We sell a capsule construction kit to families and schools, and mould and assemble its pieces ourselves. For next season we need a solar-powered swing carousel for the table top, built from that kit.

1. Volume is 20,000 sets a year. It is a middle-priced gift, so new tooling has to earn its place.
2. With the ride turning and the panel at any angle, it stays within 650 x 450 mm of table and 400 mm of height. The whole model weighs under 450 g.
3. It fits the pieces that customers own. Nodes sit on a 68 mm grid. Ports are octagonal, end 33.5 mm from the node's centre, and enter their sockets by 8.5 mm. They measure 12.6 mm across flats at the socket's mouth, taper 0.6 degrees a side and have a 9.6 mm bore.
4. A child can pull any push-on joint apart by hand, at 10 to 30 N.
5. It runs on sunlight alone, at 1.5 V, and still turns in half sun. It draws no more than 0.6 W with the ride held still.
6. Two hanging seats each carry 17 g on top of their own weight. The ride turns at 35 to 55 rpm, in either direction, and can be switched off.
7. The panel tilts at least from 25 to 90 degrees from level and stays where it is set.
8. Holding the ride, or spinning it by hand, breaks nothing.
9. It stays upright with only one seat loaded.
10. Leads use our 2 mm laboratory plugs, and a child can unplug them.
11. Children can watch the gears at work but cannot reach them. The toy meets EN 71 for ages eight and up.
12. It is used indoors, or outdoors on dry days.

**Design reasoning**

**What the ride asks of the drive**

At 44 rpm (4.65 rad/s) a seat hanging about 142 mm under the arm swings out some 19 degrees. Its centre of mass then runs at a radius of about 160 mm.

- Friction: arm, seats and loads weigh about 76 g, or 0.74 N. On a washer of 1.8 mm mean radius, at a friction of 0.3, they take 0.4 mN m.
- Starting: two seats of 28 g at 160 mm have an inertia of 0.0014 kg m². With 20 mN m at stall, falling away toward full speed, they come within 5% of it in about 1 s.
- Air drag: each seat shows the air some 30 cm² at 0.74 m/s. The two take about 0.3 mN m.

The motor's torque is therefore small, and speed sets the gearing. The hard load is a child's hand on the arm.

**Where the panel goes, and how the speed comes down**

| Choice | Taken | Weighed against it | Why the other loses |
|---|---|---|---|
| Place of the panel | On an outrigger, centred 292 mm from the tower's axis | On the tower, at the seats' height | The seats pass about 75 mm from the axis, and an 87 mm wide panel tilted to 25 degrees reaches out by 87 x cos 25 = 79 mm |
| | | On top of the ride | It needs sliding contacts, or a fixed post through a 2 mm axle |
| Reduction | Three spur stages, then an internal gear: 81:1 | Spur stages alone, 27:1 | 133 rpm throws the seats out by almost 80 degrees and sweeps about 570 mm |
| | | A fourth spur stage in the same capsule | It adds 6.5 mm and leaves about 0.5 mm for shelves that carry 2 mm dowels |
| Closing the capsules | Welded | Snapped or screwed | A child can open them and reach the pins and gears |

The tower is four capsules on the 68 mm grid: motor, spur reducer, internal gear and plain shaft. Three floats on splayed legs stand 74 mm from the axis. The outrigger's foot, at 204 mm, is the fourth support and carries the switch and panel.

Single capsule halves serve as seats, and one moulding serves as both crossarm and outrigger. That saves two sets of tools.

**Three stages that return to the centre**

Each spur stage is 10:30 at module 0.5, with centres 9.95 mm apart. Three equal centre distances form a triangle, so the output comes back onto the input's axis and the shafts can pass straight through the ports. A sun of 16 teeth, two fixed-axis idlers of 16 and a ring of 48 add 3:1.

| At the crossarm | Value |
|---|---|
| Speed unloaded | 3,600 / 81 = 44.4 rpm |
| Rated torque, at an assumed efficiency of 0.62 | 0.13 mN m x 81 x 0.62 = 6.5 mN m |
| Stall torque | 0.4 mN m x 81 x 0.62 = 20 mN m |
| Needed against friction and air drag | about 0.4 + 0.3 = 0.7 mN m |
| Speed at the ride's own load | 44.4 x (1 - 0.7 / 20) = 43 rpm |

The ride asks so little that the motor runs almost unloaded. One that gives 3,600 rpm at a third of its stall torque of 0.6 mN m would take the ride up to 44 / (1 - 1 / 3) = 66 rpm, where the seats sweep some 500 mm. The motor is therefore wound with half as many turns again, of thinner wire. That divides speed and stall torque by 1.5, to 3,600 rpm unloaded and 0.4 mN m, and the stall current by 2.25, from 0.4 to 0.18 A.

Two-pronged couplers join the shafts inside the ports. Their roof-shaped tips turn the mate into mesh from any angle, so a child need not line anything up.

The ring's teeth and the clutch's ratchet share one drum. It is clear PC, since an opaque one would hide those teeth and most of the idlers. Its wear is to be tested.

Four clear plugs close the side ports of the two gear capsules. Left open, each port would be a 9.6 mm hole with gears about 20 mm in. A plug's flange is trapped behind its port, so no child can pull it out, and glue holds it against a push. The plugs need a small tool of their own.

**A hand on the arm**

A clutch sits between the ring and the arm's shaft. Four sprung noses click over a ratchet of 20 shallow teeth at about 70 mN m, an estimate still to be tested. That is over three times stall, so the motor never slips it.

At slip the ring carries 70 / 12 = 5.8 N, or 2.9 N at each idler. The last spur pinion sees 23 / 7.5 = 3.1 N. On a 2.5 mm face that is about 12 MPa, which is low for acetal.

A downward push tilts the hub through 0.1 mm of clearance onto the carrier's 6 mm bush, which then relieves the 2 mm axle.

**Joints that let go by hand**

Each socket is clear of the port except for two lands, 5.5 mm wide, that are 0.08 mm tight. They flex the socket slightly oval. I estimate 19 N to pull off.

A link lets go of its ports together, and two at 19 N would take 38 N. Toward the capsules a link's end sockets are therefore only 0.05 mm tight: 19 x 0.05 / 0.08 = 12 N each, or 24 N for the link. The side link's middle socket is clear all round.

A beam is thick enough for a port to enter its middle by only 4 mm. A collar underneath adds the 4.5 mm that are missing, and raises the arm by as much.

**Sun, switch and leads**

The bought laminate gives 1.5 V and up to 0.6 A. The motor takes about 0.07 A at rated torque and 0.18 A stalled. A slider with two wipers gives forward, off and reverse, and off is the only stop.

The panel turns on an elbow whose O-ring holds about 60 N mm. The panel's 55 g, at most some 34 mm off the axis, needs 18 N mm. A lug in a notch limits the tilt to 15 to 120 degrees.

One pair of leads runs from panel to switch and one from switch to motor, each in a spiral wrap. The panel pair crosses the swivel as a free loop. No wire crosses the turning arm.

**Pieces, materials and processes**

At 20,000 sets moulding pays for the plastic pieces, and many of them repeat within a set.

| Pieces | Material | Process and what it asks |
|---|---|---|
| Capsule halves, port plugs, sleeves, gear cages, ring, hub carrier, elbow | Clear PC | Injection moulded; 0.6 to 1 degree of draft |
| Beams, links, legs, floats, foot, switch case, panel case, nut, knob, caps | ABS | Injection moulded; hollow, walls mostly 1.2 to 1.5 mm; nut tapped |
| Motor holder, socket bushes, swivel sleeve | ABS | Injection moulded |
| Input pinion, second cluster, sun, idler plate, clutch, couplers, slider, hub | Acetal | Injection moulded; hub's thread cut |
| First cluster, output wheel, idlers | PA6 | Injection moulded; each runs against acetal, the idlers also against the PC ring |
| Shafts | Steel C10C | Cut from wire, knurled |
| Lay and idler pins | Steel C10C | Cold headed |
| Sockets, wipers | Phosphor bronze | Stamped and bent |
| Plug pins and grips | Brass; PVC | Headed; overmoulded |
| Switch board | FR4 | Etched |

Motor, laminate, screws, washers, O-ring, cords, wire and spiral wrap are bought.

**Assembly and service**

1. Input pinion, output wheel, sun, clutch and couplers are pressed onto their shafts, the sun's coupler only after its shaft has passed the idler plate.
2. Each drive unit is laid sideways into a capsule half; in the two gear capsules a pair of port plugs goes in first, with glue. The second half goes on and is welded.
3. Wires are soldered to the motor's and panel's sockets before these are shut in, so no heat reaches the plastic.
4. The child sets the outrigger on its foot, stacks capsules and sleeves on its other end, pushes on links and legs, then adds switch, panel, hub, crossarm and nut.
5. The seats are hung and the leads plugged in.

A failed capsule is replaced whole. The switch opens with four screws, once the panel is pulled off.

**Check against the brief**

| Need | Verdict |
|---|---|
| 20,000 a year, middle price | Processes suit the volume; not costed. Whether the new tools earn their place is open until they and the set are costed against the selling price |
| 650 x 450 x 400 mm | Met, about 553 x 400 x 360 at 44 rpm with the seats swung out |
| Under 450 g | 390 g estimated, with leads and cords; to be weighed |
| Kit's grid and ports | Grid and port sizes met. Ports enter by 8.5 mm in sleeves and in all sockets of a beam or side link, but by 9 in the short links, which need 0.5 mm stops toward the capsules |
| Pull-off at 10 to 30 N | Met by estimate at nominal size: about 19 N for a single socket, and 2 x 12 = 24 N for a link pulled straight. A link 0.02 mm tighter misses, at 2 x 19 x 0.07 / 0.08 = 33 N. Its grip must be held within 0.01 mm of the 0.05, for 19 to 29 N; to be tested |
| 1.5 V, 0.6 W held | Met by estimate: 1.5 V x 0.18 A = 0.27 W |
| Half sun | 0.3 A available against 0.18 A stalled; to be tested |
| 17 g a seat, 35 to 55 rpm, both ways, off | Load, reversing and off are provided for; 43 rpm estimated at the ride's own load. To be tested as sun and load vary, with samples of the motor as wound |
| Tilt of 25 to 90 degrees, holds | Range met, 15 to 120; hold to be tested |
| Held or spun by hand | Clutch torque to be tested |
| One seat loaded | Met by estimate: at 44 rpm the 17 g pulls the arm's end down with 0.17 N, 60 mm outside the nearest tipping line, and outward with 0.06 N, 343 mm up, 31 mN m in all; the tower's 140 g alone resists with 72 mN m. Over the line to the outrigger's foot, the upright panel's 55 g, 59 mm outside, adds 32 mN m to the load's 27, against 96. Spun by hand to 66 rpm, the load makes 70 mN m, too near 72 for an estimated weight, and on the panel's side 67 + 32 = 99, over 96. The weight of floats and arm must be added to that sum, and the floats set wider if it still falls short; to be tested at that speed with the panel upright, its weight out to one side |
| 2 mm plugs | Fit met; pull by hand to be tested |
| Gears in view, out of reach | Met: the spur gears show, and the ring's teeth and idlers show through the clear drum; plugs close the side ports. The drum's wear is to be tested |
| EN 71 | To be tested |
| Indoors and dry days | Suited to dry use; nothing is sealed against rain. How the plastics and press fits stand the sun's heat and ultraviolet light isn't shown, and must be tested on a set left in full sun |

Weak spots that I accept:

- With all play taken up, the spur gears' contact ratio falls to 1.2.
- There is no brake, so the ride coasts until friction stops it.
- The clutch and the ports both depend on hundredths of a millimetre in moulded plastic, so their tools will need tuning.

design.py (build123d, millimetres) builds the pieces and their assembly, and ends with product, the parts list, where each made piece names the folder of its shop programs. Its other words: bodies: what moves as one, the first standing still; joins: how the copies of a body hold; joints: a tree, each at 0 in the pose drawn; holds_by: the pair that keeps a setting, or hand, or load; stops: copies that meet at the end of a range; couples: gears, screws, belts and cables; followers: pushed along until they touch; cables: drawn only; order: each copy with the way it comes from, and how far; show: about six seconds of the product at work; slack: loose by nature, but captive; limbs: a latch, tab or flap that bends as part of its piece; yearly: how many are made in a year; spec: the ratings, loads, sizes and flows of such a product; drives: what moves each axis; tools: tool points with their payload. Part 1 of 3:

FILE: design.py
"""Solar swing carousel from a capsule construction kit."""

from functools import cache
from itertools import permutations
from itertools import product as combine
from math import acos, cos, degrees, pi, radians, sin, sqrt, tan

from build123d import *


# The kit's grid and its push-on port
PITCH = 68
JOINT = PITCH / 2  # from a capsule's centre to the plane where two ports meet
PORT_AF, PORT_BORE = 12.6, 9.6  # octagon across flats at a socket's mouth; port and socket share one slight taper
PORT_GRIP, PORT_PLAY, PORT_LAND = 0.08, 0.15, 5.5  # two broad lands bear on four flats, flex the socket oval and let go at about 19 N; the tools are tuned to 0.02 here
LINK_GRIP = 0.05  # a link lets go of two ports at once, at about 12 N each
GRIP = 0.04  # interference of round seats that also have a knurl or lie trapped
GLUE_GAP = 0.1
STOP_RING = 1  # between the two sockets of a sleeve
SLEEVE_D, SLEEVE_L = 17, 18
SOCKET_DEPTH = (SLEEVE_L - STOP_RING) / 2
PORT_END = JOINT - STOP_RING / 2
FLANGE_D, FLANGE_L, FLANGE_RAMP = 20.5, 2, 3  # ends of the flanged sleeve
WALL, DRAFT, RIB_DRAFT, LEAD = 1.5, 1, 0.6, 0.4
PLAY = 0.2  # running clearance and end play
FIT = 0.1  # clearance of keys, dowels and the gears' bearings
BEAD_W, BEAD_H, BEAD_FLANK = 0.5, 0.35, 30  # a weld's energy director, drawn as moulded
TRAP_W, TRAP_H = 0.7, 0.15  # the groove that it melts into and fills

# Capsule: six diamonds that carry the ports, and eight low pyramids between them
FACE, DIAMOND, APEX, FACE_LEAN = 24.5, 9.5, 15.5, 0.2
INSIDE = (FACE - WALL) / FACE
RIM = (FACE + DIAMOND) / sqrt(2)  # centre to the rim's slanting sides
LIP_W, LIP_H, LIP_L, LIP_STEP = 1.1, 1.2, 18, 0.25  # stepped seam
BEARING_AT, BEARING_T = 17, 1.6
KEY_Y, KEY_W, KEY_H, KEY_L = 4.6, 1.6, 2.5, 1.5  # keys in notches of the bearing walls clock all that lies in a capsule
TRUNNION_D, TRUNNION_BORE, TRUNNION_END, TRUNNION_RIB = 10.6, 7, 29, 1.4

# Heights of the tower
MOTOR_Z = 88
REDUCER_Z, RING_Z, TOP_Z = (MOTOR_Z + k * PITCH for k in (1, 2, 3))
OUTRIGGER_Z, HUB_Z = MOTOR_Z - JOINT, TOP_Z + JOINT

# Beams and links
BEAM_SPAN, LINK_SPAN = 3 * PITCH, 2 * PITCH
BEAM_H, BEAM_END_R, BEAM_WAIST, BEAM_MID, BEAM_WALL = 9, 11.3, 10, 13, 1.4
RECESS_D, RECESS_DEPTH, RECESS_TIE = 20.5, 4.3, 15
BEAM_EDGE = 0.6
PANEL_LINE_W, PANEL_LINE_DEPTH, PANEL_LINE_GAP = 6, 0.3, 13.5  # sunk ovals in the beams' faces
SHORT_LINK_T = 9.5

# Floats
BALL_R, BALL_WALL, BALL_CORNER = 31.5, 1.2, 0.465  # the last: where the triangles' corners lie
BALL_FLAT = BALL_R * cos(radians(15))
SPIGOT_D, SPIGOT_L = 8.6, 9
SPLAY, LEG_TOP_R, LEG_TIP_R, LEG_FLAT = 26, 7.4, 5.8, 3.5
LEG_AT = JOINT + SLEEVE_L / 2 + LEG_FLAT
PEG_POCKET_L, PEG_POCKET_W, PEG_POCKET_AT, PEG_WEB = 5, 2.6, 2.3, 2.4
FLOATS = [(180, -25), (270, 25), (90, -25)]  # bearing of each leg, and the turn of its ball on it

# Foot
BLOCK_W, BLOCK_RIB, BLOCK_REACH = 19, 3.6, 15.5
BLOCK_H = (OUTRIGGER_Z - SLEEVE_L / 2) / 2
BLOCK_CORE_D, BLOCK_CORE_AT = 2.8, 9.7

# Shafts and couplers
SHAFT_D, SHAFT_CHAMFER = 2, 0.25
SEAT_D, BEARING_D = SHAFT_D - GRIP, SHAFT_D + FIT
NOTCH_D = BEARING_D + PLAY  # the shell carries the plain shaft, and stays clear of those that have bearings of their own
COUPLER_D, COUPLER_HOLLOW, COUPLER_CHAMFER = 7, 3.6, 1.2
PRONG_ANGLE, PRONG_ROOT, PRONG_TIP, PRONG_RAMP = 60, 3.5, 3.2, 55  # roof-shaped tips turn the mate into mesh from any angle
LONG_COUPLER, LONG_SEAT = JOINT - BEARING_AT - BEARING_T / 2 - PLAY, 9.5  # back face and bore floor, from the joint
SHORT_COUPLER, SHORT_SEAT = 8.7, 4.5
SHAFT_END = JOINT - LONG_SEAT
GEAR_SHAFT_L, SUN_SHAFT_L, THROUGH_SHAFT_L = 21, 23.5, 2 * SHAFT_END

# Reducer: three stages of 10:30. Internal gear: 16:16:48. In all 81:1
MODULE, PRESSURE, BACKLASH, SHIFT = 0.5, 20, 0.1, 0.3
PINION_TEETH, WHEEL_TEETH, SUN_TEETH, IDLER_TEETH = 10, 30, 16, 16
RING_TEETH = SUN_TEETH + 2 * IDLER_TEETH
STAGE = WHEEL_TEETH / PINION_TEETH
RATIO = STAGE**3 * RING_TEETH / SUN_TEETH
CENTRES = MODULE * (PINION_TEETH + WHEEL_TEETH) / 2 - FIT / 2  # a little close; with all play taken up, the contact ratio is still 1.2
IDLER_AT = MODULE * (SUN_TEETH + IDLER_TEETH) / 2
FIRST_BEARING, SECOND_BEARING = 60, 120  # directions of the two lay pins
LAY_X, LAY_Y = CENTRES * cos(radians(FIRST_BEARING)), CENTRES * sin(radians(FIRST_BEARING))
LEVEL, WHEEL_T, PINION_OVER, COLLAR_D, GEAR_HUB_D, DRIVE_HUB_D, DRIVE_HUB_END = 6.5, 2.5, 0.75, 6.6, 3.9, 5.4, 2.3
CAGE_IN, CAGE_WALL, CAGE_BACK, CAGE_TOP = 10.5, 1.7, 16.8, 18.2
CAGE_W, RING_CAGE_W, CAGE_KNEE, CAGE_BACK_W = 18, 24, 10.5, 11
NOSE_IN, NOSE_W, SHELF_W, SHELF_END = 8.7, 4, 14, BEARING_AT - BEARING_T / 2 - PLAY  # a centre shaft's bearing runs from its gear to the shelf's end
DOWEL_D, DOWEL_L, DOWEL_AT, NEST_T = 2, 2.2, 14, 1.4
GEAR_END, CLUSTER_END = NOSE_IN - PLAY, CAGE_IN - PLAY
PIN_SEAT_D, PIN_HEAD_D = SHAFT_D + 0.06, 3
LAY_SHOULDER, LAY_TIP = CAGE_IN + CAGE_WALL + PLAY, -14  # a lay pin slips in, and its head is trapped under the bearing wall
DRUM_D, DRUM_LOW, DRUM_PLATE, DRUM_PLATE_T, DRUM_TOP = 28, -3, 1, 1.2, 5
RING_FLOOR, PLATE_T, PLATE_L, PLATE_W = 7, 2, 23, 14  # the ring cage's lower wall, and the idler plate that lies on it
PLATE_LOW = FIT - RING_FLOOR
PLATE_TOP = PLATE_LOW + PLATE_T
SUN_LOW, SUN_TOP = -4.2, 0.4
IDLER_SHOULDER, IDLER_HEAD_T, PLATE_BOSS_D, SUN_BOSS_END, IDLER_PAD_D = -10, 1, 4.6, -11, 3.6

# Slip clutch in the drum: four sprung noses click over a ratchet at about 0.07 N m, over three times the stall torque
RATCHET_TEETH, RATCHET_IN, RATCHET_OUT = 20, 12.2, 12.8  # shallow ramps, on which the arms that are pushed cannot wedge
SPIDER_R, SPIDER_T, SPIDER_H, SPOKE_W = 11.7, 1.5, 2.5, 2.4
SPIDER_LOW = DRUM_PLATE + DRUM_PLATE_T + PLAY
PAWL_AT, PAWL_END, PAWL_R, PAWL_PRELOAD = 72, 81, 1.2, 0.15

# Motor in the 130 frame, and its holder
CAN_D, CAN_AF, CAN_L, CAN_FRONT = 20, 15, 25, 13.5
NOSE_D, NOSE_L, TAIL_D, TAIL_L = 6, 1.6, 10, 2
TAG_AT, TAG_W, TAG_T, TAG_L = 7.3, 1.6, 0.4, 2.2
HOLDER_R, HOLDER_RIB_AT, HOLDER_RIB = 11.7, 3, 1.2
BUSH_SKIRT_D, BUSH_HOLLOW_D = 11.5, 7
BUSH_BACK, WING_H = BEARING_AT + BEARING_T / 2, 5.5  # what a socket bush is pushed against

# Hub and crossarm, from the joint above the top capsule
CARRIER_D, CARRIER_BUSH_D, WASHER_D, WASHER_T = 19, 6, 5, 0.3
CARRIER_TOP = SLEEVE_L / 2 + WALL
BUSH_TOP, ARM_UNDER, STUD_TOP = 20.2, 12.5, SHORT_SEAT + GEAR_SHAFT_L + (SLEEVE_L - BEAM_H) / 2  # the stud outreaches its axle by the collar under the arm
THREAD_D, THREAD_PITCH, THREAD_LEAD = 9.525, 1.058, 0.7  # 3/8-24 UNF; the low nut takes six turns, which strip at some 2 kN against 130 N from the fingers
NUT_PILOT, NUT_RELIEF, NUT_THREAD, NUT_FLOOR = 8.7, 1.2, 9.6, 11.3  # the last three: depths from its flange
NUT_SEAT = ARM_UNDER + (SLEEVE_L + BEAM_H) / 2 - RECESS_DEPTH
ARM_Z = HUB_Z + ARM_UNDER + SLEEVE_L / 2
NUT_D, NUT_H, NUT_FLANGE_D, FLUTES, FLUTE_R = 13.5, 12.5, 18, 18, 0.55

# Seats
CAP_D, CAP_HEAD_D, CAP_L, CAP_HEAD_T = 16.4, 18.5, 12, 1.8
CORD_D, CORD_ANGLE, HANG_AT = 0.8, 33, 112
CAP_PLUG_L = 7  # leaves a gap in the port that the cord passes and its knot does not
SEAT_Z, SEAT_TILT, SEAT_TURN, SEAT_CENTRE = 201, 23, -55, 16.7

# Plugs and sockets
PIN_D, PIN_IN, PIN_BARREL_D, PIN_BARREL_L, PIN_CUP = 2, 10, 2.8, 5, 3.5  # the usual 2 mm laboratory plug
PLUG_GAP = 2.5
GRIP_D, GRIP_L, GRIP_BODY, GRIP_COLLAR_D, GRIP_COLLAR_L, GRIP_TIP_D = 5.6, 29, 16, 6.2, 3, 3.8
GRIP_RIBS, GRIP_RIB_H = 4, 0.35
LEAD_D, WIRE_D, WRAP_D = 1.4, 0.8, 3.4
JACK_L, JACK_W, JACK_T, JACK_R = 6.5, 2.2, 0.25, 0.5  # a socket is a bronze clip, whose foot lies so deep behind the plug's hole
JACK_FOOT, JACK_LEAN, JACK_FLARE, JACK_TIP, JACK_PINCH = 1.6, 9, 30, 0.6, 0.2  # the pin spreads each jaw by the last, with 1.6 N
JACK_LEG = (JACK_FOOT / 2 + (2 * JACK_R + JACK_T) * cos(radians(JACK_LEAN)) - JACK_R - JACK_T - PIN_D / 2 + JACK_PINCH) / sin(radians(JACK_LEAN))
JACK_TAIL_W, JACK_TAIL_L, JACK_TAIL_AT, JACK_TAIL_R, JACK_EYE_D, JACK_EYE_AT = 1.4, 2.6, 2, 0.75, 0.6, 0.7  # its solder tag
JACK_ROOM, JACK_WAY_W = 3.8, 1.6  # its pocket across the jaws, and the way for its tag
PIN_OUT = PLUG_GAP + JACK_L - JACK_T

# Switch block, from the middle of its underside
BOX_W, BOX_H, BOX_R = 46, 17.5, 1.5
BOX_SEAM, BOX_IN = BOX_H / 2, BOX_W / 2 - WALL
SWITCH_Z = OUTRIGGER_Z + SLEEVE_L / 2
JACK_X, JACK_Y = 18, 7.2
FRONT_RECESS_W, FRONT_RECESS = 34, 0.4
SCREW_AT, SCREW_D, SCREW_L, SCREW_PILOT, SCREW_HEAD_D, SCREW_SEAT, SCREW_BOSS = 18.7, 2.2, 13, 1.75, 4.2, 2, 4.6
BOARD_L, BOARD_W, BOARD_T, LEDGE_Y, LEDGE_L, RIB_T = 42, 26, 1.6, 11.6, 4.4, 1.2
TONGUE_Y, BOARD_HOLE_D, CHEEK_L, CHEEK_GAP = 14.6, 1.8, 3, 1
BOARD_PEGS = [(x, 11.1) for x in (14, -14)]  # they place the board and its sockets under the lid's holes and cheeks
BOARD_PEG_D, BOARD_POST_D = 1.6, 2.4
BOARD_TOP = BOX_H - JACK_L
BOARD_Z = BOARD_TOP - BOARD_T
THROW, SLOT_L, NECK_W, TONGUE_W, TONGUE_T, TONGUE_END = 7, 32, 12, 8, 2.2, 33
SLIDER_W, SLIDER_LOW, SLIDER_FLOOR = 10.4, 5.2, 7.2
SLIDER_L = 2 * (SCREW_AT - SCREW_BOSS / 2 - THROW)  # it stops against the front corner posts
KEEL_Y, KEEL_T, KEEL_LOW = -14.2, 2, 3.8
KEEL_L = 2 * (BOX_IN - THROW - LEAD)  # as long as the box allows: pushed at the knob's end, it would need a friction of 0.67 to jam
SLIDER_TOP = BOARD_Z - PLAY
KNOB_Z = SLIDER_TOP - TONGUE_T / 2
KNOB_L, KNOB_AT = 11.5, BOX_W / 2 + 0.6
TRACK_Y = 2.4
RAILS_Y = [TRACK_Y, -TRACK_Y, KEEL_Y - (KEEL_T + RIB_T + PLAY) / 2]
RACK_T, RACK_TOP, RACK_NOTCH, RACK_FLANK = 2, SLIDER_FLOOR - PLAY, 0.75, 40  # the keel's rear rail, notched for on, off and reverse
RACK_FACE = KEEL_Y + (KEEL_T + PLAY) / 2 + RACK_T
LEAF_T, LEAF_L, LEAF_PRELOAD, STRUT_W = 1.2, 12, 0.1, 2  # the detent's leaf, drawn free: about 3.5 N at the knob and 1 % strain
LEAF_ROOT, LEAF_Y = STRUT_W - SLIDER_L / 2, RACK_FACE + PLAY + LEAF_T / 2
NUB_X = LEAF_ROOT + LEAF_L
WIPER_W, WIPER_T, WIPER_BASE, WIPER_ANGLE, WIPER_R, WIPER_TIP, WIPER_HOLE = 2.6, 0.1, 1.3, 20, 0.5, 0.8, 1.5
WIPER_FREE = 6  # degrees that each leg is bent further than it sits: 0.6 mm and 0.1 N
WIPER_LEG = (BOARD_Z - SLIDER_FLOOR - WIPER_T - (2 * WIPER_R + WIPER_T) * (1 - cos(radians(WIPER_ANGLE)))) / sin(radians(WIPER_ANGLE))

# Solar panel, from the middle of its face
PANEL_L, PANEL_W, PANEL_T, PANEL_R, PANEL_EDGE, PANEL_WALL, PANEL_SKIRT = 116, 87, 6.5, 5, 2.5, 1.5, 2
WINDOW_L, WINDOW_W = 99, 66
CELL_L, CELL_W, CELL_T, CELL_PAD_Y, RIBBON_W, RIBBON_T = 104, 69, 1.6, -22, 2, 0.2
PANEL_JACK_X, PANEL_JACK_Z, PANEL_JACK_OUT, PANEL_BOSS_R = 6.3, -3.4, 1, 3.9
PANEL_JACK_Y = LIP_W - WALL - PANEL_W / 2
PANEL_RIB_X, PANEL_RIB_L, PANEL_RIB_GAP = (-45, -15, 15, 45), 60, 0.5  # the ribs stay clear of the cells, which are bedded in silicone
PANEL_REACH, PANEL_TILT, PANEL_TURN = 31.5, 34, -67.5
PANEL_MOUNT, BACK_T, AIM_RANGE = 34, 1.2, (15, 120)  # the mount lies under the near edge; tilt from level, from just off the plugs to just off the foot
GUSSET_L, GUSSET_TIP, GUSSET_BEARINGS = 73, 0.5, (54, 90, 126)  # they fan out under the back from the mount to the far edge and corners
ELBOW_AT, ELBOW_HUB_D, ELBOW_HUB_L, ELBOW_END = 22.5, 14.6, 20.5, 7.5  # its corner lies so far beyond the switch block's port
LUG_AT, LUG_ANGLE, LUG_L = 270, 30, 2.5
RING_BORE, RING_CORD, RING_SEAT_L, SWIVEL_BORE, ELBOW_BORE = 10, 1.5, 2.1, 12.9, 7.4  # O-ring 10 x 1.5, squeezed 10 %, holds the aim with about 60 N mm
PIVOT_SCREW_L, PIVOT_PILOT, PIVOT_WASHER_T = 9.5, 1.95, 0.5
PIVOT_SEAT = -ELBOW_AT - STOP_RING / 2 - PLAY  # the screw seats on the elbow's boss, clear of the sleeve

BASE = (Align.CENTER, Align.CENTER, Align.MIN)
TOP = (Align.CENTER, Align.CENTER, Align.MAX)
LEAN, TAPER = tan(radians(DRAFT)), 2 * tan(radians(RIB_DRAFT))  # a side, and on a diameter


# ---------------------------------------------------------------- shared features


def polar(radius, angle):
    return (radius * cos(radians(angle)), radius * sin(radians(angle)))


def level(z):
    return Plane.XY.offset(z)


def tapered(d, z0, z1, draft=RIB_DRAFT):
    """A round boss or core along z, d across at z0 and narrower toward z1."""
    with BuildPart() as boss:
        with BuildSketch(level(z0)):
            Circle(d / 2)
        extrude(amount=z1 - z0, taper=draft)
    return boss.part


def slab(length, width, z0, z1, x=0, y=0, radius=0, draft=DRAFT):
    """A rib, pad or pocket along z, full size at z0 and smaller toward z1."""
    with BuildPart() as pad:
        with BuildSketch(level(z0)):
            with Locations((x, y)):
                RectangleRounded(length, width, radius) if radius else Rectangle(length, width)
        extrude(amount=z1 - z0, taper=draft)
    return pad.part


def bore(d, mouth, floor, lead=LEAD, taper=0):
    """A round seat along z, d across at its mouth, with a lead-in."""
    way = 1 if floor > mouth else -1
    with BuildPart() as hole:
        with BuildSketch(Plane.XZ):
            Polygon((0, mouth), (d / 2 + lead, mouth), ((d - taper * lead) / 2, mouth + way * lead), ((d - taper * abs(floor - mouth)) / 2, floor), (0, floor), align=None)
        revolve(axis=Axis.Z)
    return hole.part


def spigot(d, root, tip, lead=LEAD, taper=0):
    """A round seat's mate along z, d across at its root, with a lead-in."""
    way, end = 1 if tip > root else -1, (d - taper * (abs(tip - root) - lead)) / 2
    with BuildPart() as peg:
        with BuildSketch(Plane.XZ):
            Polygon((0, root), (d / 2, root), (end, tip - way * lead), (end - lead, tip), (0, tip), align=None)
        revolve(axis=Axis.Z)
    return peg.part


def port(root, tip):
    """The kit's octagonal port along z, still solid, with its corners on the axes."""
    with BuildPart() as stub:
        with BuildSketch(level(root)):
            RegularPolygon((PORT_AF + TAPER * (abs(tip - root) - SOCKET_DEPTH)) / 2, 8, major_radius=False)
        extrude(amount=tip - root, taper=RIB_DRAFT)
        chamfer(stub.edges().group_by(Axis.Z)[-1 if tip > root else 0], LEAD)
    return stub.part


def socket(mouth, floor, entered=SOCKET_DEPTH, grip=PORT_GRIP):
    """The hole along z for a port that has entered it so far: clear all round, but for a land across each corner on x."""
    way, across = 1 if floor > mouth else -1, PORT_AF + TAPER * (entered - SOCKET_DEPTH)

    def octagon(size):
        with BuildSketch(level(mouth)) as section:
            RegularPolygon(size / 2, 8, major_radius=False)
        return section.sketch

    with BuildPart() as hole:
        extrude(octagon(across + PORT_PLAY), amount=floor - mouth, taper=RIB_DRAFT)
        add(slab(SLEEVE_D, PORT_LAND, floor, mouth), mode=Mode.SUBTRACT)
        extrude(octagon(across - grip), amount=floor - mouth, taper=RIB_DRAFT)
        extrude(octagon(across + 2 * LEAD), amount=way * 2 * LEAD, taper=45)
    return hole.part


def sleeve_hole(lower=PORT_GRIP):
    """Two sockets back to back with the stop ring between them."""
    with BuildPart() as hole:
        for way, grip in ((1, PORT_GRIP), (-1, lower)):
            add(socket(way * SLEEVE_L / 2, way * STOP_RING / 2, grip=grip))
        Cylinder(PORT_BORE / 2, SLEEVE_L)
    return hole.part


def sleeve_barrel(parting=0):
    with BuildPart() as barrel:
        for way in (1, -1):
            add(tapered(SLEEVE_D, parting, way * SLEEVE_L / 2, DRAFT if parting else RIB_DRAFT))
    return barrel.part


def sector(inner, outer, angle, toward=0):
    with BuildSketch() as piece:
        with BuildLine():
            a, b = toward - angle / 2, toward + angle / 2
            ThreePointArc(polar(outer, a), polar(outer, toward), polar(outer, b))
            Line(polar(outer, b), polar(inner, b))
            ThreePointArc(polar(inner, b), polar(inner, toward), polar(inner, a))
            Line(polar(inner, a), polar(outer, a))
        make_face()
    return piece.sketch


def vee(half_width, height):
    """A notch or point along z, with its tip at the origin and its sides rising toward +y."""
    with BuildSketch() as notch:
        Polygon((0, 0), (half_width, height), (-half_width, height), align=None)
    return notch.sketch


def keys(root, tip):
    """Two keys along x that lie in the notches of a bearing wall."""
    with BuildPart() as pair:
        for y in (KEY_Y, -KEY_Y):
            add(slab(abs(tip - root), KEY_W, 0, KEY_H, (root + tip) / 2, y, draft=RIB_DRAFT))
        chamfer(pair.edges().group_by(Axis.Z)[-1].filter_by(Axis.X), 0.3)
    return pair.part


def fluted(z0, z1):
    """The ribbed finger grip of the nut and the knob."""
    with BuildPart() as grip:
        add(tapered(NUT_D, z0, z1, DRAFT))
        fillet(grip.edges().group_by(Axis.Z)[-1], 1)
        with Locations((0, 0, z0)), PolarLocations(NUT_D / 2, FLUTES):
            Cone(FLUTE_R, FLUTE_R + (z1 - z0) * LEAN, z1 - z0, align=BASE, mode=Mode.SUBTRACT)
    return grip.part


# ---------------------------------------------------------------- capsules: x is the shaft, z the polar port


def capsule_dome(size=1):
    """The solid half of the faceted ball."""
    corners = [(*polar(APEX * sqrt(2), 45 + a), APEX) for a in range(0, 360, 90)]
    for a in range(0, 360, 90):
        side = [(FACE, DIAMOND, 0), (FACE, -DIAMOND, 0), (FACE - FACE_LEAN, 0, DIAMOND), (DIAMOND, 0, FACE)]
        corners += [Vector(p).rotate(Axis.Z, a) for p in side]
    with BuildPart() as dome:
        ConvexPolyhedron([Vector(p) * size for p in corners])
    return dome.part


@cache
def shell_half():
    with BuildPart() as walls:
        for way in (1, -1):
            add(slab(BEARING_T, 2 * FACE, FACE / 2 + 3, 0, x=way * BEARING_AT, draft=RIB_DRAFT))
        add(capsule_dome((1 + INSIDE) / 2), mode=Mode.INTERSECT)
        for y in (KEY_Y, -KEY_Y):
            add(slab(2 * FACE, KEY_W + FIT, 0, KEY_H, y=y, draft=RIB_DRAFT), mode=Mode.SUBTRACT)
    with BuildPart() as shell:
        for a in range(0, 360, 90):
            add(Rot(0, 0, a) * Rot(0, 90, 0) * port(FACE - WALL, PORT_END + LEAN))
        add(slab(2 * PORT_END, 2 * PORT_END, 0, FACE), mode=Mode.INTERSECT)
        add(capsule_dome())
        add(port(FACE - WALL, PORT_END))
        add(capsule_dome(INSIDE), mode=Mode.SUBTRACT)
        for turn in ((0, 90, 0), (90, 0, 0)):
            Cylinder(PORT_BORE / 2, PITCH, rotation=turn, mode=Mode.SUBTRACT)
        add(tapered(PORT_BORE, FACE - WALL, JOINT), mode=Mode.SUBTRACT)
        add(walls.part)
        Cylinder(NOTCH_D / 2, 2 * FACE, rotation=(0, 90, 0), mode=Mode.SUBTRACT)
    return shell.part


def weld_seam(width):
    """The strip along which two halves are welded: round the rim, and out along both edges of each split port."""
    edge, face = PORT_BORE / 2 + WALL / 2, FACE - WALL / 2
    corner = (RIM + RIM * INSIDE + LIP_STEP) / sqrt(2) - face
    run = [(PORT_END - WALL, edge), (face, edge), (face, corner)]
    with BuildSketch() as quarter:
        with BuildLine():
            Polyline(*run, *[(y, x) for x, y in run[::-1]])
            offset(amount=width / 2, kind=Kind.INTERSECTION)
        make_face()
    with BuildSketch() as seam:
        with PolarLocations(0, 4):
            add(quarter.sketch)
    return seam.sketch


def make_lip_half():
    outer = RIM * INSIDE + LIP_STEP
    with BuildPart() as roots:  # carry the lips up into the leaning wall
        for a in range(45, 360, 90):
            add(Rot(0, 0, a) * slab(2 * LIP_W, LIP_L, 0, DIAMOND, x=outer, draft=-RIB_DRAFT))
        add(capsule_dome((1 + INSIDE) / 2), mode=Mode.INTERSECT)
    with BuildPart() as half:
        add(shell_half())
        add(roots.part)
        with BuildSketch():
            with PolarLocations(outer, 4, 45):
                Rectangle(LIP_W, LIP_L, align=(Align.MAX, Align.CENTER))
        extrude(amount=-LIP_H)
        extrude(weld_seam(BEAD_W), amount=-BEAD_H, taper=BEAD_FLANK)
    return half.part


def make_step_half():
    with BuildPart() as half:
        add(shell_half())
        with BuildSketch():
            with PolarLocations(RIM * INSIDE + LIP_STEP + FIT / 2, 4, 45):
                Rectangle(LIP_W + PLAY, LIP_L + PLAY, align=(Align.MAX, Align.CENTER))
        extrude(amount=LIP_H + PLAY, mode=Mode.SUBTRACT)
        extrude(weld_seam(TRAP_W), amount=TRAP_H, mode=Mode.SUBTRACT)
    return half.part


def make_port_plug():
    """A clear cup that shuts a side port of a gear capsule; z is out of the port, from the capsule's centre.

    Its flange is trapped behind the port, and glue holds it against a push.
    """
    root = FACE - WALL - PLAY
    with BuildPart() as plug:
        add(tapered(BUSH_SKIRT_D, root - WALL, root))
        add(spigot(PORT_BORE - GLUE_GAP, root, TRUNNION_END, taper=TAPER))
        add(tapered(TRUNNION_BORE, TRUNNION_END, root), mode=Mode.SUBTRACT)
    return plug.part


def make_sleeve():
    with BuildPart() as sleeve:
        add(sleeve_barrel())
        add(sleeve_hole(), mode=Mode.SUBTRACT)
    return sleeve.part


def make_flanged_sleeve():
    end = SLEEVE_L / 2
    half = [(FLANGE_D / 2, end), (FLANGE_D / 2, end - FLANGE_L), (SLEEVE_D / 2, end - FLANGE_L - FLANGE_RAMP)]
    with BuildPart() as sleeve:
        with BuildSketch(Plane.XZ):
            Polygon((0, end), *half, *[(r, -z) for r, z in half[::-1]], (0, -end), align=None)
        revolve(axis=Axis.Z)
        add(sleeve_hole(), mode=Mode.SUBTRACT)
    return sleeve.part


# ---------------------------------------------------------------- beams and links: x along them, z out of the closed face


def beam_outline(span, inset=0):
    """Round ends, a waist to each side and a swell round the middle hole."""
    end, r = span / 2, BEAM_END_R - inset
    with BuildSketch() as outline:
        with BuildLine():
            for way in (1, -1):
                for side in (1, -1):
                    points = [(0, BEAM_MID - inset), (0.2 * end, (BEAM_MID + 2 * BEAM_WAIST) / 3 + 0.3 - inset), (0.6 * end, BEAM_WAIST - inset), (end, r)]
                    Spline([(way * x, side * y) for x, y in points], tangents=[(way, 0), (way, 0)])
                ThreePointArc((way * end, r), (way * (end + r), 0), (way * end, -r))
        make_face()
    return outline.sketch


def beam(span, end_grip=PORT_GRIP, middle_grip=PORT_GRIP):
    low, high = -BEAM_H / 2, BEAM_H / 2
    roof, floor = high - BEAM_WALL, high - RECESS_DEPTH
    with BuildPart() as channel:
        loft([Pos(0, 0, low) * beam_outline(span, BEAM_WALL), Pos(0, 0, roof) * beam_outline(span, BEAM_WALL + (roof - low) * LEAN)], ruled=True)
        add(tapered(RECESS_D + 2 * BEAM_WALL, roof, floor - BEAM_WALL, DRAFT), mode=Mode.SUBTRACT)
        add(slab(RECESS_TIE, 3 * BEAM_MID, roof, floor - BEAM_WALL), mode=Mode.SUBTRACT)
    with BuildPart() as bar:
        loft([Pos(0, 0, low) * beam_outline(span), Pos(0, 0, high) * beam_outline(span, BEAM_H * LEAN)], ruled=True)
        fillet(bar.edges().group_by(Axis.Z)[-1], BEAM_EDGE)
        add(channel.part, mode=Mode.SUBTRACT)
        with GridLocations(span, 0, 2, 1):
            add(sleeve_barrel(roof))
            add(sleeve_hole(end_grip), mode=Mode.SUBTRACT)
        add(tapered(SLEEVE_D, floor, -SLEEVE_L / 2))  # the middle socket's collar, as deep as those at the ends
        add(tapered(RECESS_D, high, floor, DRAFT), mode=Mode.SUBTRACT)
        add(socket(-SLEEVE_L / 2, floor, grip=middle_grip), mode=Mode.SUBTRACT)
        with BuildSketch(level(high)):
            with GridLocations(span / 2, 0, 2, 1):
                SlotOverall(span / 2 - 2 * PANEL_LINE_GAP, PANEL_LINE_W)
        extrude(amount=-PANEL_LINE_DEPTH, mode=Mode.SUBTRACT)
    return bar.part


def make_beam():
    return beam(BEAM_SPAN)


def make_side_link():
    return beam(LINK_SPAN, LINK_GRIP, -2 * PORT_PLAY)  # clear of the middle port


def make_short_link():
    with BuildPart() as link:
        with BuildSketch():
            SlotCenterToCenter(PITCH, SLEEVE_D)
        extrude(amount=SHORT_LINK_T, taper=RIB_DRAFT)
        fillet(link.edges().group_by(Axis.Z)[-1], 0.5)
        with BuildSketch():  # hollow toward the capsules
            Rectangle(PITCH - PORT_AF, SLEEVE_D - 2 * BEAM_WALL)
            with GridLocations(PITCH, 0, 2, 1):
                Circle(SLEEVE_D / 2, mode=Mode.SUBTRACT)
        extrude(amount=SHORT_LINK_T - BEAM_WALL, taper=RIB_DRAFT, mode=Mode.SUBTRACT)
        with GridLocations(PITCH, 0, 2, 1):
            add(socket(0, SHORT_LINK_T, PORT_END - FACE, LINK_GRIP), mode=Mode.SUBTRACT)
    return link.part


# ---------------------------------------------------------------- floats and foot


def ball_corners(radius):
    """The 54 corners of the float's facets; x is the neck."""
    seeds = [(1, 0, 0), (*polar(1, 30), 0), (1 - 2 * tan(radians(15)) * BALL_CORNER, BALL_CORNER, BALL_CORNER)]
    corners = {tuple(s * c for s, c in zip(signs, order)) for seed in seeds for order in permutations(seed) for signs in combine((1, -1), repeat=3)}
    return [Vector(p).rotate(Axis.Z, 45) * radius for p in sorted(corners)]


def make_ball_half():
    """Two equal halves make a ball: each has a lip on one side of the neck and a step on the other."""
    inner = BALL_R - BALL_WALL
    with BuildPart() as lip:
        with BuildSketch(level(-LIP_W)):
            RegularPolygon(inner + GRIP, 12, rotation=45)
        extrude(amount=LIP_W)
        ConvexPolyhedron([p for p in ball_corners(inner + GRIP) if p.Z >= 0])
        with BuildSketch(level(-LIP_W)):
            RegularPolygon(inner + GRIP - LIP_W, 12, rotation=45)
        extrude(amount=BALL_R, taper=DRAFT, mode=Mode.SUBTRACT)
        split(bisect_by=Plane.XZ.offset(-PLAY), keep=Keep.BOTTOM)
    with BuildPart() as half:
        add(Rot(0, 90, 0) * spigot(SPIGOT_D, BALL_FLAT, BALL_FLAT + SPIGOT_L, taper=TAPER))
        add(Rot(0, 90, 0) * tapered(SPIGOT_D, BALL_FLAT, BALL_FLAT - 2 * BALL_WALL))
        split(bisect_by=Plane.XY)
        ConvexPolyhedron([p for p in ball_corners(BALL_R) if p.Z >= 0])
        ConvexPolyhedron([p for p in ball_corners(inner) if p.Z >= 0], mode=Mode.SUBTRACT)
        with Locations(Plane.YZ.offset(BALL_FLAT + PLAY)):
            Cylinder(SPIGOT_D / 2 - WALL, SPIGOT_L, align=BASE, mode=Mode.SUBTRACT)
        add(lip.part)
        with BuildSketch():
            RegularPolygon(inner + 2 * GRIP, 12, rotation=45)
            split(bisect_by=Plane.XZ, keep=Keep.TOP)
        extrude(amount=LIP_W + PLAY, mode=Mode.SUBTRACT)
    return half.part


LEG_AIM = Rot(90, 0, 0) * Rot(0, 0, SPLAY - 90)  # the leg's x, pointing down and outward along +x
BALL_AIM = LEG_AIM * Rot(0, 180, 0) * Rot(90 + FLOATS[0][1], 0, 0)
BALL_Z = -min((BALL_AIM * Pos(p)).position.Z for p in ball_corners(BALL_R))  # its lowest corner stands on the table
LEG_RUN = (MOTOR_Z - BALL_Z) / cos(radians(SPLAY))
LEG_L = LEG_RUN - BALL_FLAT
PEG = Plane((0, 0, 0), x_dir=(0, 0, 1), z_dir=(*polar(1, -90 - SPLAY), 0))


def leg_hollow():
    """Takes the ball's spigot and runs on up into the leg's head."""
    with BuildPart() as hollow:
        add(bore(SPIGOT_D + GLUE_GAP, LEG_L, 2 * WALL - LEG_TOP_R, taper=TAPER))
        fillet(hollow.edges().group_by(Axis.Z)[0], 3)
    return hollow.part


def make_leg():
    with BuildPart() as leg:
        with BuildSketch():
            with BuildLine():
                RadiusArc((-LEG_TOP_R, 0), (0, LEG_TOP_R), LEG_TOP_R)
                Polyline((0, LEG_TOP_R), (LEG_L, LEG_TIP_R), (LEG_L, 0), (-LEG_TOP_R, 0))
            make_face()
        revolve(axis=Axis.X)
        split(bisect_by=PEG.offset(LEG_FLAT), keep=Keep.BOTTOM)
        add(PEG * port(0, LEG_FLAT + SOCKET_DEPTH))
        for side, y in combine((1, -1), (PEG_POCKET_AT, -PEG_POCKET_AT)):
            pocket = slab(PEG_POCKET_L, PEG_POCKET_W, side * LEG_TOP_R, side * PEG_WEB / 2, LEG_FLAT + SOCKET_DEPTH - WALL - PEG_POCKET_L / 2, y)
            add(Rot(0, 0, -90 - SPLAY) * pocket, mode=Mode.SUBTRACT)
        add(Rot(0, 90, 0) * leg_hollow(), mode=Mode.SUBTRACT)
    return leg.part


def make_foot_block():
    with BuildPart() as block:
        add(Rot(0, 0, 45) * slab(BLOCK_W, BLOCK_W, 0, BLOCK_H, draft=RIB_DRAFT))
        for a in (0, 90):
            add(Rot(0, 0, a) * slab(2 * BLOCK_REACH, BLOCK_RIB, 0, BLOCK_H, draft=RIB_DRAFT))
        chamfer(block.edges().group_by(Axis.Z)[-1], 0.3)
        add(port(BLOCK_H, BLOCK_H + SOCKET_DEPTH))
        add(socket(0, SOCKET_DEPTH + PLAY), mode=Mode.SUBTRACT)
        add(tapered(PORT_AF - PLAY, SOCKET_DEPTH, BLOCK_H - WALL), mode=Mode.SUBTRACT)
        add(tapered(PORT_BORE, BLOCK_H - WALL, BLOCK_H + SOCKET_DEPTH), mode=Mode.SUBTRACT)
        with PolarLocations(BLOCK_CORE_AT, 4):
            add(tapered(BLOCK_CORE_D, 0, BLOCK_H - WALL), mode=Mode.SUBTRACT)
    return block.part


# ---------------------------------------------------------------- gears: z along the tower, from their capsule's centre


def teeth(count, shift=0, addendum=1, dedendum=1.35, thinning=BACKLASH / 2):
    """An involute outline with a tooth on +x."""
    pitch_r = MODULE * count / 2
    base_r = pitch_r * cos(radians(PRESSURE))
    tip_r, root_r = pitch_r + MODULE * (addendum + shift), pitch_r - MODULE * (dedendum - shift)
    thickness = MODULE * (pi / 2 + 2 * shift * tan(radians(PRESSURE))) - thinning
    foot_r = max(base_r, root_r + 0.2 * MODULE)

    def half_angle(r):
        involute = [tan(a) - a for a in (radians(PRESSURE), acos(base_r / r))]
        return degrees(thickness / (2 * pitch_r) + involute[0] - involute[1])

    flank = [(r, half_angle(r)) for r in (foot_r, 0.6 * foot_r + 0.4 * tip_r, tip_r)]
    step, edges = 360 / count, []
    for a in (k * step for k in range(count)):
        rising, falling = [polar(r, a - h) for r, h in flank], [polar(r, a + h) for r, h in flank[::-1]]
        gap = [falling[-1], polar(root_r, a + step / 2), polar(foot_r, a + step - flank[0][1])]
        edges += [Edge.make_three_point_arc(*arc) for arc in (rising, (rising[-1], polar(tip_r, a), falling[0]), falling, gap)]
    return Face(Wire(edges))


def toothed(outline, z0, z1):
    with BuildPart() as gear:
        extrude(Pos(0, 0, z0) * outline, amount=z1 - z0)
    return gear.part


def meshing(turn, count, toward, mate):
    """The turn of a gear of `mate` teeth that lies `toward` one of `count` teeth and meshes with it."""
    return toward + 180 - (180 - (toward - turn) * count) / mate


def cluster(stage):
    """A wheel at that height, and the next stage's pinion on a collar above it; its hubs reach both walls of the cage."""
    under_side, face = stage - WHEEL_T / 2, stage + WHEEL_T / 2
    pinion_low, pinion_top = under_side + LEVEL - PINION_OVER, face + LEVEL + PINION_OVER
    with BuildPart() as gear:
        add(toothed(teeth(WHEEL_TEETH, -SHIFT, thinning=BACKLASH), under_side, face))
        add(tapered(COLLAR_D, face, pinion_low, DRAFT))
        add(toothed(teeth(PINION_TEETH, SHIFT), pinion_low, pinion_top))
        Hole(BEARING_D / 2)
        for root, end, draft in ((under_side, -CLUSTER_END, RIB_DRAFT), (pinion_top, CLUSTER_END, DRAFT)):
            add(tapered(GEAR_HUB_D, root, end, draft))
            add(bore(BEARING_D + TAPER * abs(end - root), end, root, FIT, TAPER), mode=Mode.SUBTRACT)
    return gear.part


def make_first_cluster():
    return cluster(-LEVEL)


def make_second_cluster():
    return cluster(0)


def headed_pin(tip, shoulder, end):
    with BuildPart() as pin:
        add(spigot(SHAFT_D, shoulder, tip, SHAFT_CHAMFER))
        add(spigot(PIN_HEAD_D, shoulder, end, SHAFT_CHAMFER))
    return pin.part


def make_lay_pin():
    return headed_pin(LAY_TIP, LAY_SHOULDER, SHELF_END)


def make_input_pinion():
    low = -LEVEL - WHEEL_T / 2 - LEAD
    with BuildPart() as gear:
        add(toothed(teeth(PINION_TEETH, SHIFT), low, -DRIVE_HUB_END))
        add(tapered(GEAR_HUB_D, low, -GEAR_END))
        add(bore(SEAT_D, -GEAR_END, GEAR_SHAFT_L - SHAFT_END, SHAFT_CHAMFER), mode=Mode.SUBTRACT)
    return gear.part


def make_output_wheel():
    with BuildPart() as gear:
        add(toothed(teeth(WHEEL_TEETH, -SHIFT, thinning=BACKLASH), LEVEL - WHEEL_T / 2, LEVEL + WHEEL_T / 2))
        for end in (GEAR_END, DRIVE_HUB_END):
            add(tapered(DRIVE_HUB_D, LEVEL, end))
        add(bore(SEAT_D, GEAR_END, SHAFT_END - GEAR_SHAFT_L, SHAFT_CHAMFER), mode=Mode.SUBTRACT)
    return gear.part


def make_sun_gear():
    with BuildPart() as gear:
        add(toothed(teeth(SUN_TEETH), SUN_LOW, SUN_TOP))
        add(tapered(GEAR_HUB_D, SUN_LOW, PLATE_TOP + PLAY))
        add(bore(SEAT_D, PLATE_TOP + PLAY, SUN_SHAFT_L - SHAFT_END, SHAFT_CHAMFER), mode=Mode.SUBTRACT)
    return gear.part


def make_idler():
    with BuildPart() as gear:
        add(toothed(teeth(IDLER_TEETH), SUN_LOW, SUN_TOP))
        add(tapered(GEAR_HUB_D, SUN_TOP, DRUM_PLATE - PLAY))
        add(bore(BEARING_D, SUN_LOW, DRUM_PLATE, SHAFT_CHAMFER), mode=Mode.SUBTRACT)
    return gear.part


def make_idler_pin():
    return headed_pin(SUN_TOP, IDLER_SHOULDER, IDLER_SHOULDER - IDLER_HEAD_T)


def make_idler_plate():
    """Carries the sun's bearing and both idlers, whose tooth loads on sun and ring balance."""
    with BuildPart() as plate:
        add(slab(PLATE_L, PLATE_W, PLATE_TOP, PLATE_LOW, radius=3))
        add(tapered(PLATE_BOSS_D, PLATE_LOW, SUN_BOSS_END))
        add(bore(BEARING_D, PLATE_TOP, SUN_BOSS_END, PLAY), mode=Mode.SUBTRACT)
        with GridLocations(2 * IDLER_AT, 0, 2, 1):
            add(tapered(PLATE_BOSS_D, PLATE_LOW, IDLER_SHOULDER))
            add(tapered(IDLER_PAD_D, PLATE_TOP, SUN_LOW - PLAY))
            add(bore(SEAT_D, IDLER_SHOULDER, SUN_LOW, PLAY), mode=Mode.SUBTRACT)
    return plate.part


def make_ring_gear():
    """Teeth below its plate and the clutch's ratchet above; it sits on the spider's stub."""
    floor = DRUM_PLATE + DRUM_PLATE_T
    with BuildPart() as drum:
        add(tapered(DRUM_D, DRUM_LOW, DRUM_TOP))
        add(toothed(teeth(RING_TEETH, 0, 1.3, 0.95, -BACKLASH / 2), DRUM_LOW, DRUM_PLATE), mode=Mode.SUBTRACT)
        with BuildSketch(level(floor)):
            Polygon(*[polar((RATCHET_OUT, RATCHET_IN)[k % 2], 180 * k / RATCHET_TEETH) for k in range(2 * RATCHET_TEETH)], align=None)
        extrude(amount=DRUM_TOP - floor, mode=Mode.SUBTRACT)
        add(bore(DRIVE_HUB_D + FIT, floor, DRUM_PLATE, PLAY), mode=Mode.SUBTRACT)
    return drum.part


def make_clutch_spider():
    """Two spokes, each with a sprung arm to either side, so that it slips alike both ways."""
    ramp = Vector(polar(RATCHET_IN, 180 / RATCHET_TEETH)) - (RATCHET_OUT, 0)
    nose = RATCHET_OUT - PAWL_R * ramp.length / ramp.Y + PAWL_PRELOAD  # drawn free, beyond its seat between two ramps
    with BuildPart() as spider:
        with BuildSketch(level(SPIDER_LOW)):
            Rectangle(2 * SPIDER_R - SPIDER_T, SPOKE_W)
            for a in (0, 180):
                add(sector(SPIDER_R - SPIDER_T, SPIDER_R, 2 * PAWL_END, a))
                with Locations(polar(nose, a + PAWL_AT), polar(nose, a - PAWL_AT)):
                    Circle(PAWL_R)
        extrude(amount=SPIDER_H)
        add(spigot(DRIVE_HUB_D, SPIDER_LOW, DRUM_PLATE, PLAY))
        add(tapered(DRIVE_HUB_D, SPIDER_LOW, GEAR_END))
        add(bore(SEAT_D, GEAR_END, SHAFT_END - GEAR_SHAFT_L, SHAFT_CHAMFER), mode=Mode.SUBTRACT)
    return spider.part


def coupler(back, seat):
    """Two pointed prongs that reach across the joint at z = 0 into their mate."""
    with BuildPart() as dog:
        for a in (0, 180):
            extrude(Pos(0, 0, PRONG_ROOT) * sector(COUPLER_HOLLOW / 2, COUPLER_D / 2 - PLAY / 2, PRONG_ANGLE, a), amount=-PRONG_ROOT - PRONG_TIP, taper=RIB_DRAFT)
        with BuildSketch(Plane.YZ), Locations((0, -PRONG_TIP)):
            add(vee(COUPLER_D, COUPLER_D * tan(radians(PRONG_RAMP))))
        extrude(amount=COUPLER_D, both=True, mode=Mode.INTERSECT)
        add(spigot(COUPLER_D, PRONG_ROOT, back, COUPLER_CHAMFER, TAPER))
        if seat - RIB_T > PRONG_ROOT:
            add(tapered(COUPLER_HOLLOW - PLAY, PRONG_ROOT, seat - RIB_T), mode=Mode.SUBTRACT)
        add(bore(SEAT_D, back, seat, SHAFT_CHAMFER), mode=Mode.SUBTRACT)
    return dog.part


def make_long_coupler():
    return coupler(LONG_COUPLER, LONG_SEAT)


def make_short_coupler():
    return coupler(SHORT_COUPLER, SHORT_SEAT)


def shaft(length):
    with BuildPart() as rod:
        Cylinder(SHAFT_D / 2, length, align=BASE)
        chamfer(rod.edges().filter_by(GeomType.CIRCLE), SHAFT_CHAMFER)
    return rod.part


def make_gear_shaft():
    return shaft(GEAR_SHAFT_L)


def make_sun_shaft():
    return shaft(SUN_SHAFT_L)


def make_through_shaft():
    return shaft(THROUGH_SHAFT_L)


# ---------------------------------------------------------------- cages and motor: the same axes as a shell half, but the motor itself along z


def trunnion(root):
    """Slips into the polar port and locates a cage or holder half; three ribs stiffen its hollow."""
    with BuildPart() as peg:
        add(tapered(TRUNNION_D, root, FACE - WALL))
        add(spigot(PORT_BORE - FIT, FACE - WALL, TRUNNION_END, taper=TAPER))
    return peg.part


def trunnion_hollow(floor):
    with BuildPart() as hollow:
        add(tapered(TRUNNION_BORE, TRUNNION_END, floor))
        for a in (0, 120, 240):
            add(Rot(0, 0, a) * slab(TRUNNION_BORE, TRUNNION_RIB, floor, TRUNNION_END, x=(TRUNNION_BORE - TRUNNION_RIB / 2) / 2, draft=RIB_DRAFT), mode=Mode.SUBTRACT)
    return hollow.part


def cage_section(width):
    side = [(width / 2, 0), (width / 2 - 0.5, CAGE_KNEE), (CAGE_BACK_W / 2, CAGE_TOP)]
    with BuildSketch(Plane.YZ) as section:
        Polygon(*side, *[(-y, z) for y, z in side[::-1]], align=None)
    return section.sketch


def cage(width, low_in):
    """Half a gear frame: two cross walls on a back. Outside each wall a shelf carries the keys, a dowel and the hole for the other half's."""
    low_out, high_out, lean = low_in - CAGE_WALL, CAGE_IN + CAGE_WALL, CAGE_TOP * tan(radians(RIB_DRAFT))
    with BuildPart() as frame:
        with BuildSketch(Plane.XZ):
            Polygon((low_out - lean, 0), (low_in - lean, 0), (low_in, CAGE_BACK), (CAGE_IN, CAGE_BACK), (CAGE_IN + lean, 0), (high_out + lean, 0), (high_out, CAGE_TOP), (low_out, CAGE_TOP), align=None)
        extrude(amount=width, both=True)
        extrude(cage_section(width), amount=FACE, both=True, mode=Mode.INTERSECT)
        add(trunnion(CAGE_TOP))
        add(trunnion_hollow(CAGE_TOP), mode=Mode.SUBTRACT)
        for way, wall in ((1, high_out), (-1, low_out)):
            add(slab(SHELF_END - way * wall, SHELF_W, 0, KEY_H, x=(way * SHELF_END + wall) / 2))
            add(keys(way * (SHELF_END - LEAD), way * (SHELF_END + KEY_L)))
            add(Pos(way * DOWEL_AT, KEY_Y) * spigot(DOWEL_D, 0, -DOWEL_L, 0.3))
            add(Pos(way * DOWEL_AT, -KEY_Y) * bore(DOWEL_D + FIT, 0, KEY_H, PLAY), mode=Mode.SUBTRACT)
    return frame.part


def cage_nose(way):
    """A rib down the inside of a wall, which brings a centre shaft's bearing up to its gear."""
    root = CAGE_IN + CAGE_WALL / 2
    return slab(root - NOSE_IN, NOSE_W, 0, (CAGE_BACK + CAGE_TOP) / 2, x=way * (root + NOSE_IN) / 2, draft=-RIB_DRAFT)


def make_reducer_cage():
    """The clusters' hubs are laid into nests, which hold them in line for their pins."""
    lay_pins = [(y, LAY_Y) for y in (LAY_X, -LAY_X)]
    with BuildPart() as nests:
        for way in (1, -1):
            add(slab(2 * NEST_T, CAGE_W, CAGE_BACK, LAY_Y, x=way * CAGE_IN, draft=RIB_DRAFT))
        extrude(cage_section(CAGE_W), amount=FACE, both=True, mode=Mode.INTERSECT)
        with BuildSketch(Plane.YZ), Locations(*lay_pins):
            Circle(GEAR_HUB_D / 2 + PLAY)
        extrude(amount=FACE, both=True, mode=Mode.SUBTRACT)
    with BuildPart() as frame:
        add(cage(CAGE_W, -CAGE_IN))
        add(nests.part)
        for way in (1, -1):
            add(cage_nose(way))
        with BuildSketch(Plane.YZ):
            Circle(BEARING_D / 2)
            with Locations(*lay_pins):
                Circle(PIN_SEAT_D / 2)
        extrude(amount=FACE, both=True, mode=Mode.SUBTRACT)
        with Locations(Plane.YZ), Locations(*lay_pins):
            add(bore(PIN_SEAT_D, LAY_SHOULDER, CAGE_IN, LEAD), mode=Mode.SUBTRACT)
    return frame.part


def make_ring_cage():
    """The idler plate lies between the lower wall and a rib, with its three bosses in notches."""
    with BuildPart() as frame:
        add(cage(RING_CAGE_W, -RING_FLOOR))
        add(cage_nose(1))
        add(slab(RIB_T, CAGE_BACK_W - 2 * WALL, CAGE_BACK, PLATE_W / 2 - WALL, x=PLATE_TOP + FIT + RIB_T / 2, draft=RIB_DRAFT))
        with Locations(Plane.YZ):
            Cylinder(BEARING_D / 2, FACE, align=BASE, mode=Mode.SUBTRACT)
            Cylinder((PLATE_BOSS_D + FIT) / 2, FACE, align=TOP, mode=Mode.SUBTRACT)
        add(slab(FACE, PLATE_BOSS_D + FIT, KEY_H, 0, x=-RING_FLOOR - CAGE_WALL - PLAY - FACE / 2), mode=Mode.SUBTRACT)
        for y in (IDLER_AT, -IDLER_AT):
            add(Plane.YZ * Pos(y, 0) * spigot(PLATE_BOSS_D + FIT, 0, IDLER_SHOULDER - IDLER_HEAD_T - 2 * LEAD), mode=Mode.SUBTRACT)
    return frame.part

def make_motor_holder():
    middle, room = CAN_FRONT - CAN_L / 2, CAN_L + 2 * PLAY
    with BuildPart() as hollow:
        add(slab(room, 3 * HOLDER_R, 0, HOLDER_R, x=middle, draft=RIB_DRAFT))
        Cylinder(HOLDER_R - WALL, PITCH, rotation=(0, 90, 0), mode=Mode.INTERSECT)
        for way in (1, -1):  # ribs that lie on the can's flat
            add(slab(2 * room, HOLDER_RIB, HOLDER_R, CAN_AF / 2, y=way * HOLDER_RIB_AT), mode=Mode.SUBTRACT)
        add(slab(4 * WALL, 2 * (TAG_AT + TAG_W), 0, TAIL_D / 2 + PLAY, x=middle - room / 2))  # way for the tags and wires
    with BuildPart() as holder:
        add(slab(room + 2 * WALL, 3 * HOLDER_R, 0, 2 * HOLDER_R, x=middle))
        Cylinder(HOLDER_R, PITCH, rotation=(0, 90, 0), mode=Mode.INTERSECT)
        add(trunnion(HOLDER_R - WALL))
        add(slab(RIB_T, 2 * (BUSH_BACK + KEY_L), 0, WING_H))  # wings that back and key a socket bush in either side port
        add(keys(CAN_FRONT + WALL / 2, SHELF_END + KEY_L))
        add(hollow.part, mode=Mode.SUBTRACT)
        add(trunnion_hollow(HOLDER_R), mode=Mode.SUBTRACT)
        with Locations(Plane.YZ):
            Cylinder(NOSE_D / 2 + GRIP, FACE, align=BASE, mode=Mode.SUBTRACT)
    return holder.part


def make_motor():
    """Bought: the can, with its front face at z = 0."""
    with BuildPart() as can:
        Cylinder(CAN_D / 2, CAN_L, align=TOP)
        Box(CAN_D, CAN_AF, CAN_L, align=TOP, mode=Mode.INTERSECT)
        Cylinder(NOSE_D / 2, NOSE_L, align=BASE)
        with Locations((0, 0, -CAN_L)):
            Cylinder(TAIL_D / 2, TAIL_L, align=TOP)
            with GridLocations(2 * TAG_AT, 0, 2, 1):
                Box(TAG_T, TAG_W, TAG_L, align=TOP)
        with Locations((0, 0, -CAN_L)):
            Cylinder(SHAFT_D / 2 + 0.025, CAN_L + NOSE_L, align=BASE, mode=Mode.SUBTRACT)
    return can.part


def make_motor_rotor():
    with BuildPart() as rotor:
        add(spigot(SHAFT_D, -CAN_L, JOINT - SHORT_SEAT - CAN_FRONT, SHAFT_CHAMFER))
    return rotor.part


# ---------------------------------------------------------------- hub, nut and seat cap


def make_hub_carrier():
    with BuildPart() as carrier:
        add(port(SLEEVE_L / 2, STOP_RING / 2))
        add(tapered(CARRIER_D, SLEEVE_L / 2, CARRIER_TOP))
        add(tapered(CARRIER_BUSH_D, CARRIER_TOP, BUSH_TOP))
        add(tapered(PORT_BORE, STOP_RING / 2, SLEEVE_L / 2), mode=Mode.SUBTRACT)
        add(bore(BEARING_D, SLEEVE_L / 2, BUSH_TOP, SHAFT_CHAMFER), mode=Mode.SUBTRACT)
    return carrier.part


def make_hub():
    """It runs on its axle; a hand on the arm brings its bore down on the carrier's bush, long before the axle yields."""
    low, thrust = CARRIER_TOP + WASHER_T, BUSH_TOP + WASHER_T
    with BuildPart() as hub:
        add(tapered(CARRIER_D, low, ARM_UNDER))
        add(port(ARM_UNDER, ARM_UNDER + SOCKET_DEPTH))
        add(spigot(THREAD_D, ARM_UNDER, STUD_TOP, THREAD_LEAD))
        add(tapered(CARRIER_BUSH_D + PLAY, low, thrust), mode=Mode.SUBTRACT)
        add(bore(SEAT_D, thrust, STUD_TOP, SHAFT_CHAMFER), mode=Mode.SUBTRACT)
    return hub.part


def nut_blank():
    with BuildPart() as nut:
        add(tapered(NUT_FLANGE_D, 0, WALL))
        add(fluted(WALL, NUT_H))
        add(tapered(NUT_PILOT, 0, NUT_FLOOR), mode=Mode.SUBTRACT)
        add(bore(THREAD_D + PLAY, 0, NUT_RELIEF, taper=TAPER), mode=Mode.SUBTRACT)
    return nut.part


def make_nut():
    with BuildPart() as nut:
        add(nut_blank())
        Cylinder(THREAD_D / 2, NUT_THREAD, align=BASE, mode=Mode.SUBTRACT)
    return nut.part


def make_seat_cap():
    head, plug_d = CAP_L - CAP_HEAD_T, PORT_BORE - 2 * CORD_D
    with BuildPart() as cap:
        add(tapered(CAP_HEAD_D, head, CAP_L))
        fillet(cap.edges().group_by(Axis.Z)[-1], 0.6)
        add(tapered(CAP_D, head, 0))
        add(socket(0, SOCKET_DEPTH), mode=Mode.SUBTRACT)
        add(tapered(PORT_BORE + WALL, SOCKET_DEPTH, head), mode=Mode.SUBTRACT)
        add(tapered(plug_d, head, head - CAP_PLUG_L))
        add(tapered(plug_d - 2 * RIB_T, head - CAP_PLUG_L, head), mode=Mode.SUBTRACT)
    return cap.part


# ---------------------------------------------------------------- plugs and sockets: z out of the socket


def make_socket():
    """A clip with two jaws that pinch the pin, drawn free, and a tag bent back from its foot."""
    mid_r, foot = JACK_R + JACK_T / 2, JACK_T / 2 - JACK_L
    with BuildPart() as jack:
        with BuildLine(Plane.XZ) as jaw:
            sole = Line((0, foot), (JACK_FOOT / 2, foot))
            knee = JernArc(sole @ 1, sole % 1, mid_r, 90 + JACK_LEAN)
            leg = PolarLine(knee @ 1, JACK_LEG, 90 + JACK_LEAN)
            crest = JernArc(leg @ 1, leg % 1, mid_r, -JACK_LEAN - JACK_FLARE)
            PolarLine(crest @ 1, JACK_TIP, 90 - JACK_FLARE)
        with BuildSketch(Plane.YZ), Locations((0, foot)):
            Rectangle(JACK_W, JACK_T)
        sweep(path=jaw.line)
        mirror(about=Plane.YZ)
        with BuildLine(Plane.YZ) as tag:
            FilletPolyline((0, foot), (JACK_TAIL_AT, foot), (JACK_TAIL_AT, -JACK_L - JACK_TAIL_L), radius=JACK_TAIL_R + JACK_T / 2)
        with BuildSketch(Plane.XZ), Locations((0, foot)):
            Rectangle(JACK_TAIL_W, JACK_T)
        sweep(path=tag.line)
        with Locations((0, JACK_TAIL_AT, JACK_EYE_AT - JACK_L - JACK_TAIL_L)):
            Cylinder(JACK_EYE_D / 2, JACK_W, rotation=(90, 0, 0), mode=Mode.SUBTRACT)
    return jack.part


def jack_pocket(mouth, floor):
    """The open pocket that a socket is laid into, with a way past its back wall for the tag; x is out of the socket, z from mouth to floor."""
    back, tag_end = -JACK_L - FIT, -JACK_L - JACK_TAIL_L - FIT
    with BuildPart() as pocket:
        add(slab(-WALL - back, JACK_W + PLAY, mouth, floor, x=(back - WALL) / 2, draft=RIB_DRAFT))
        for y in (JACK_TAIL_AT, -JACK_TAIL_AT):
            add(slab(back + RIB_T - tag_end, JACK_WAY_W + PLAY, mouth, floor, (back + RIB_T + tag_end) / 2, y, draft=RIB_DRAFT))
    return pocket.part
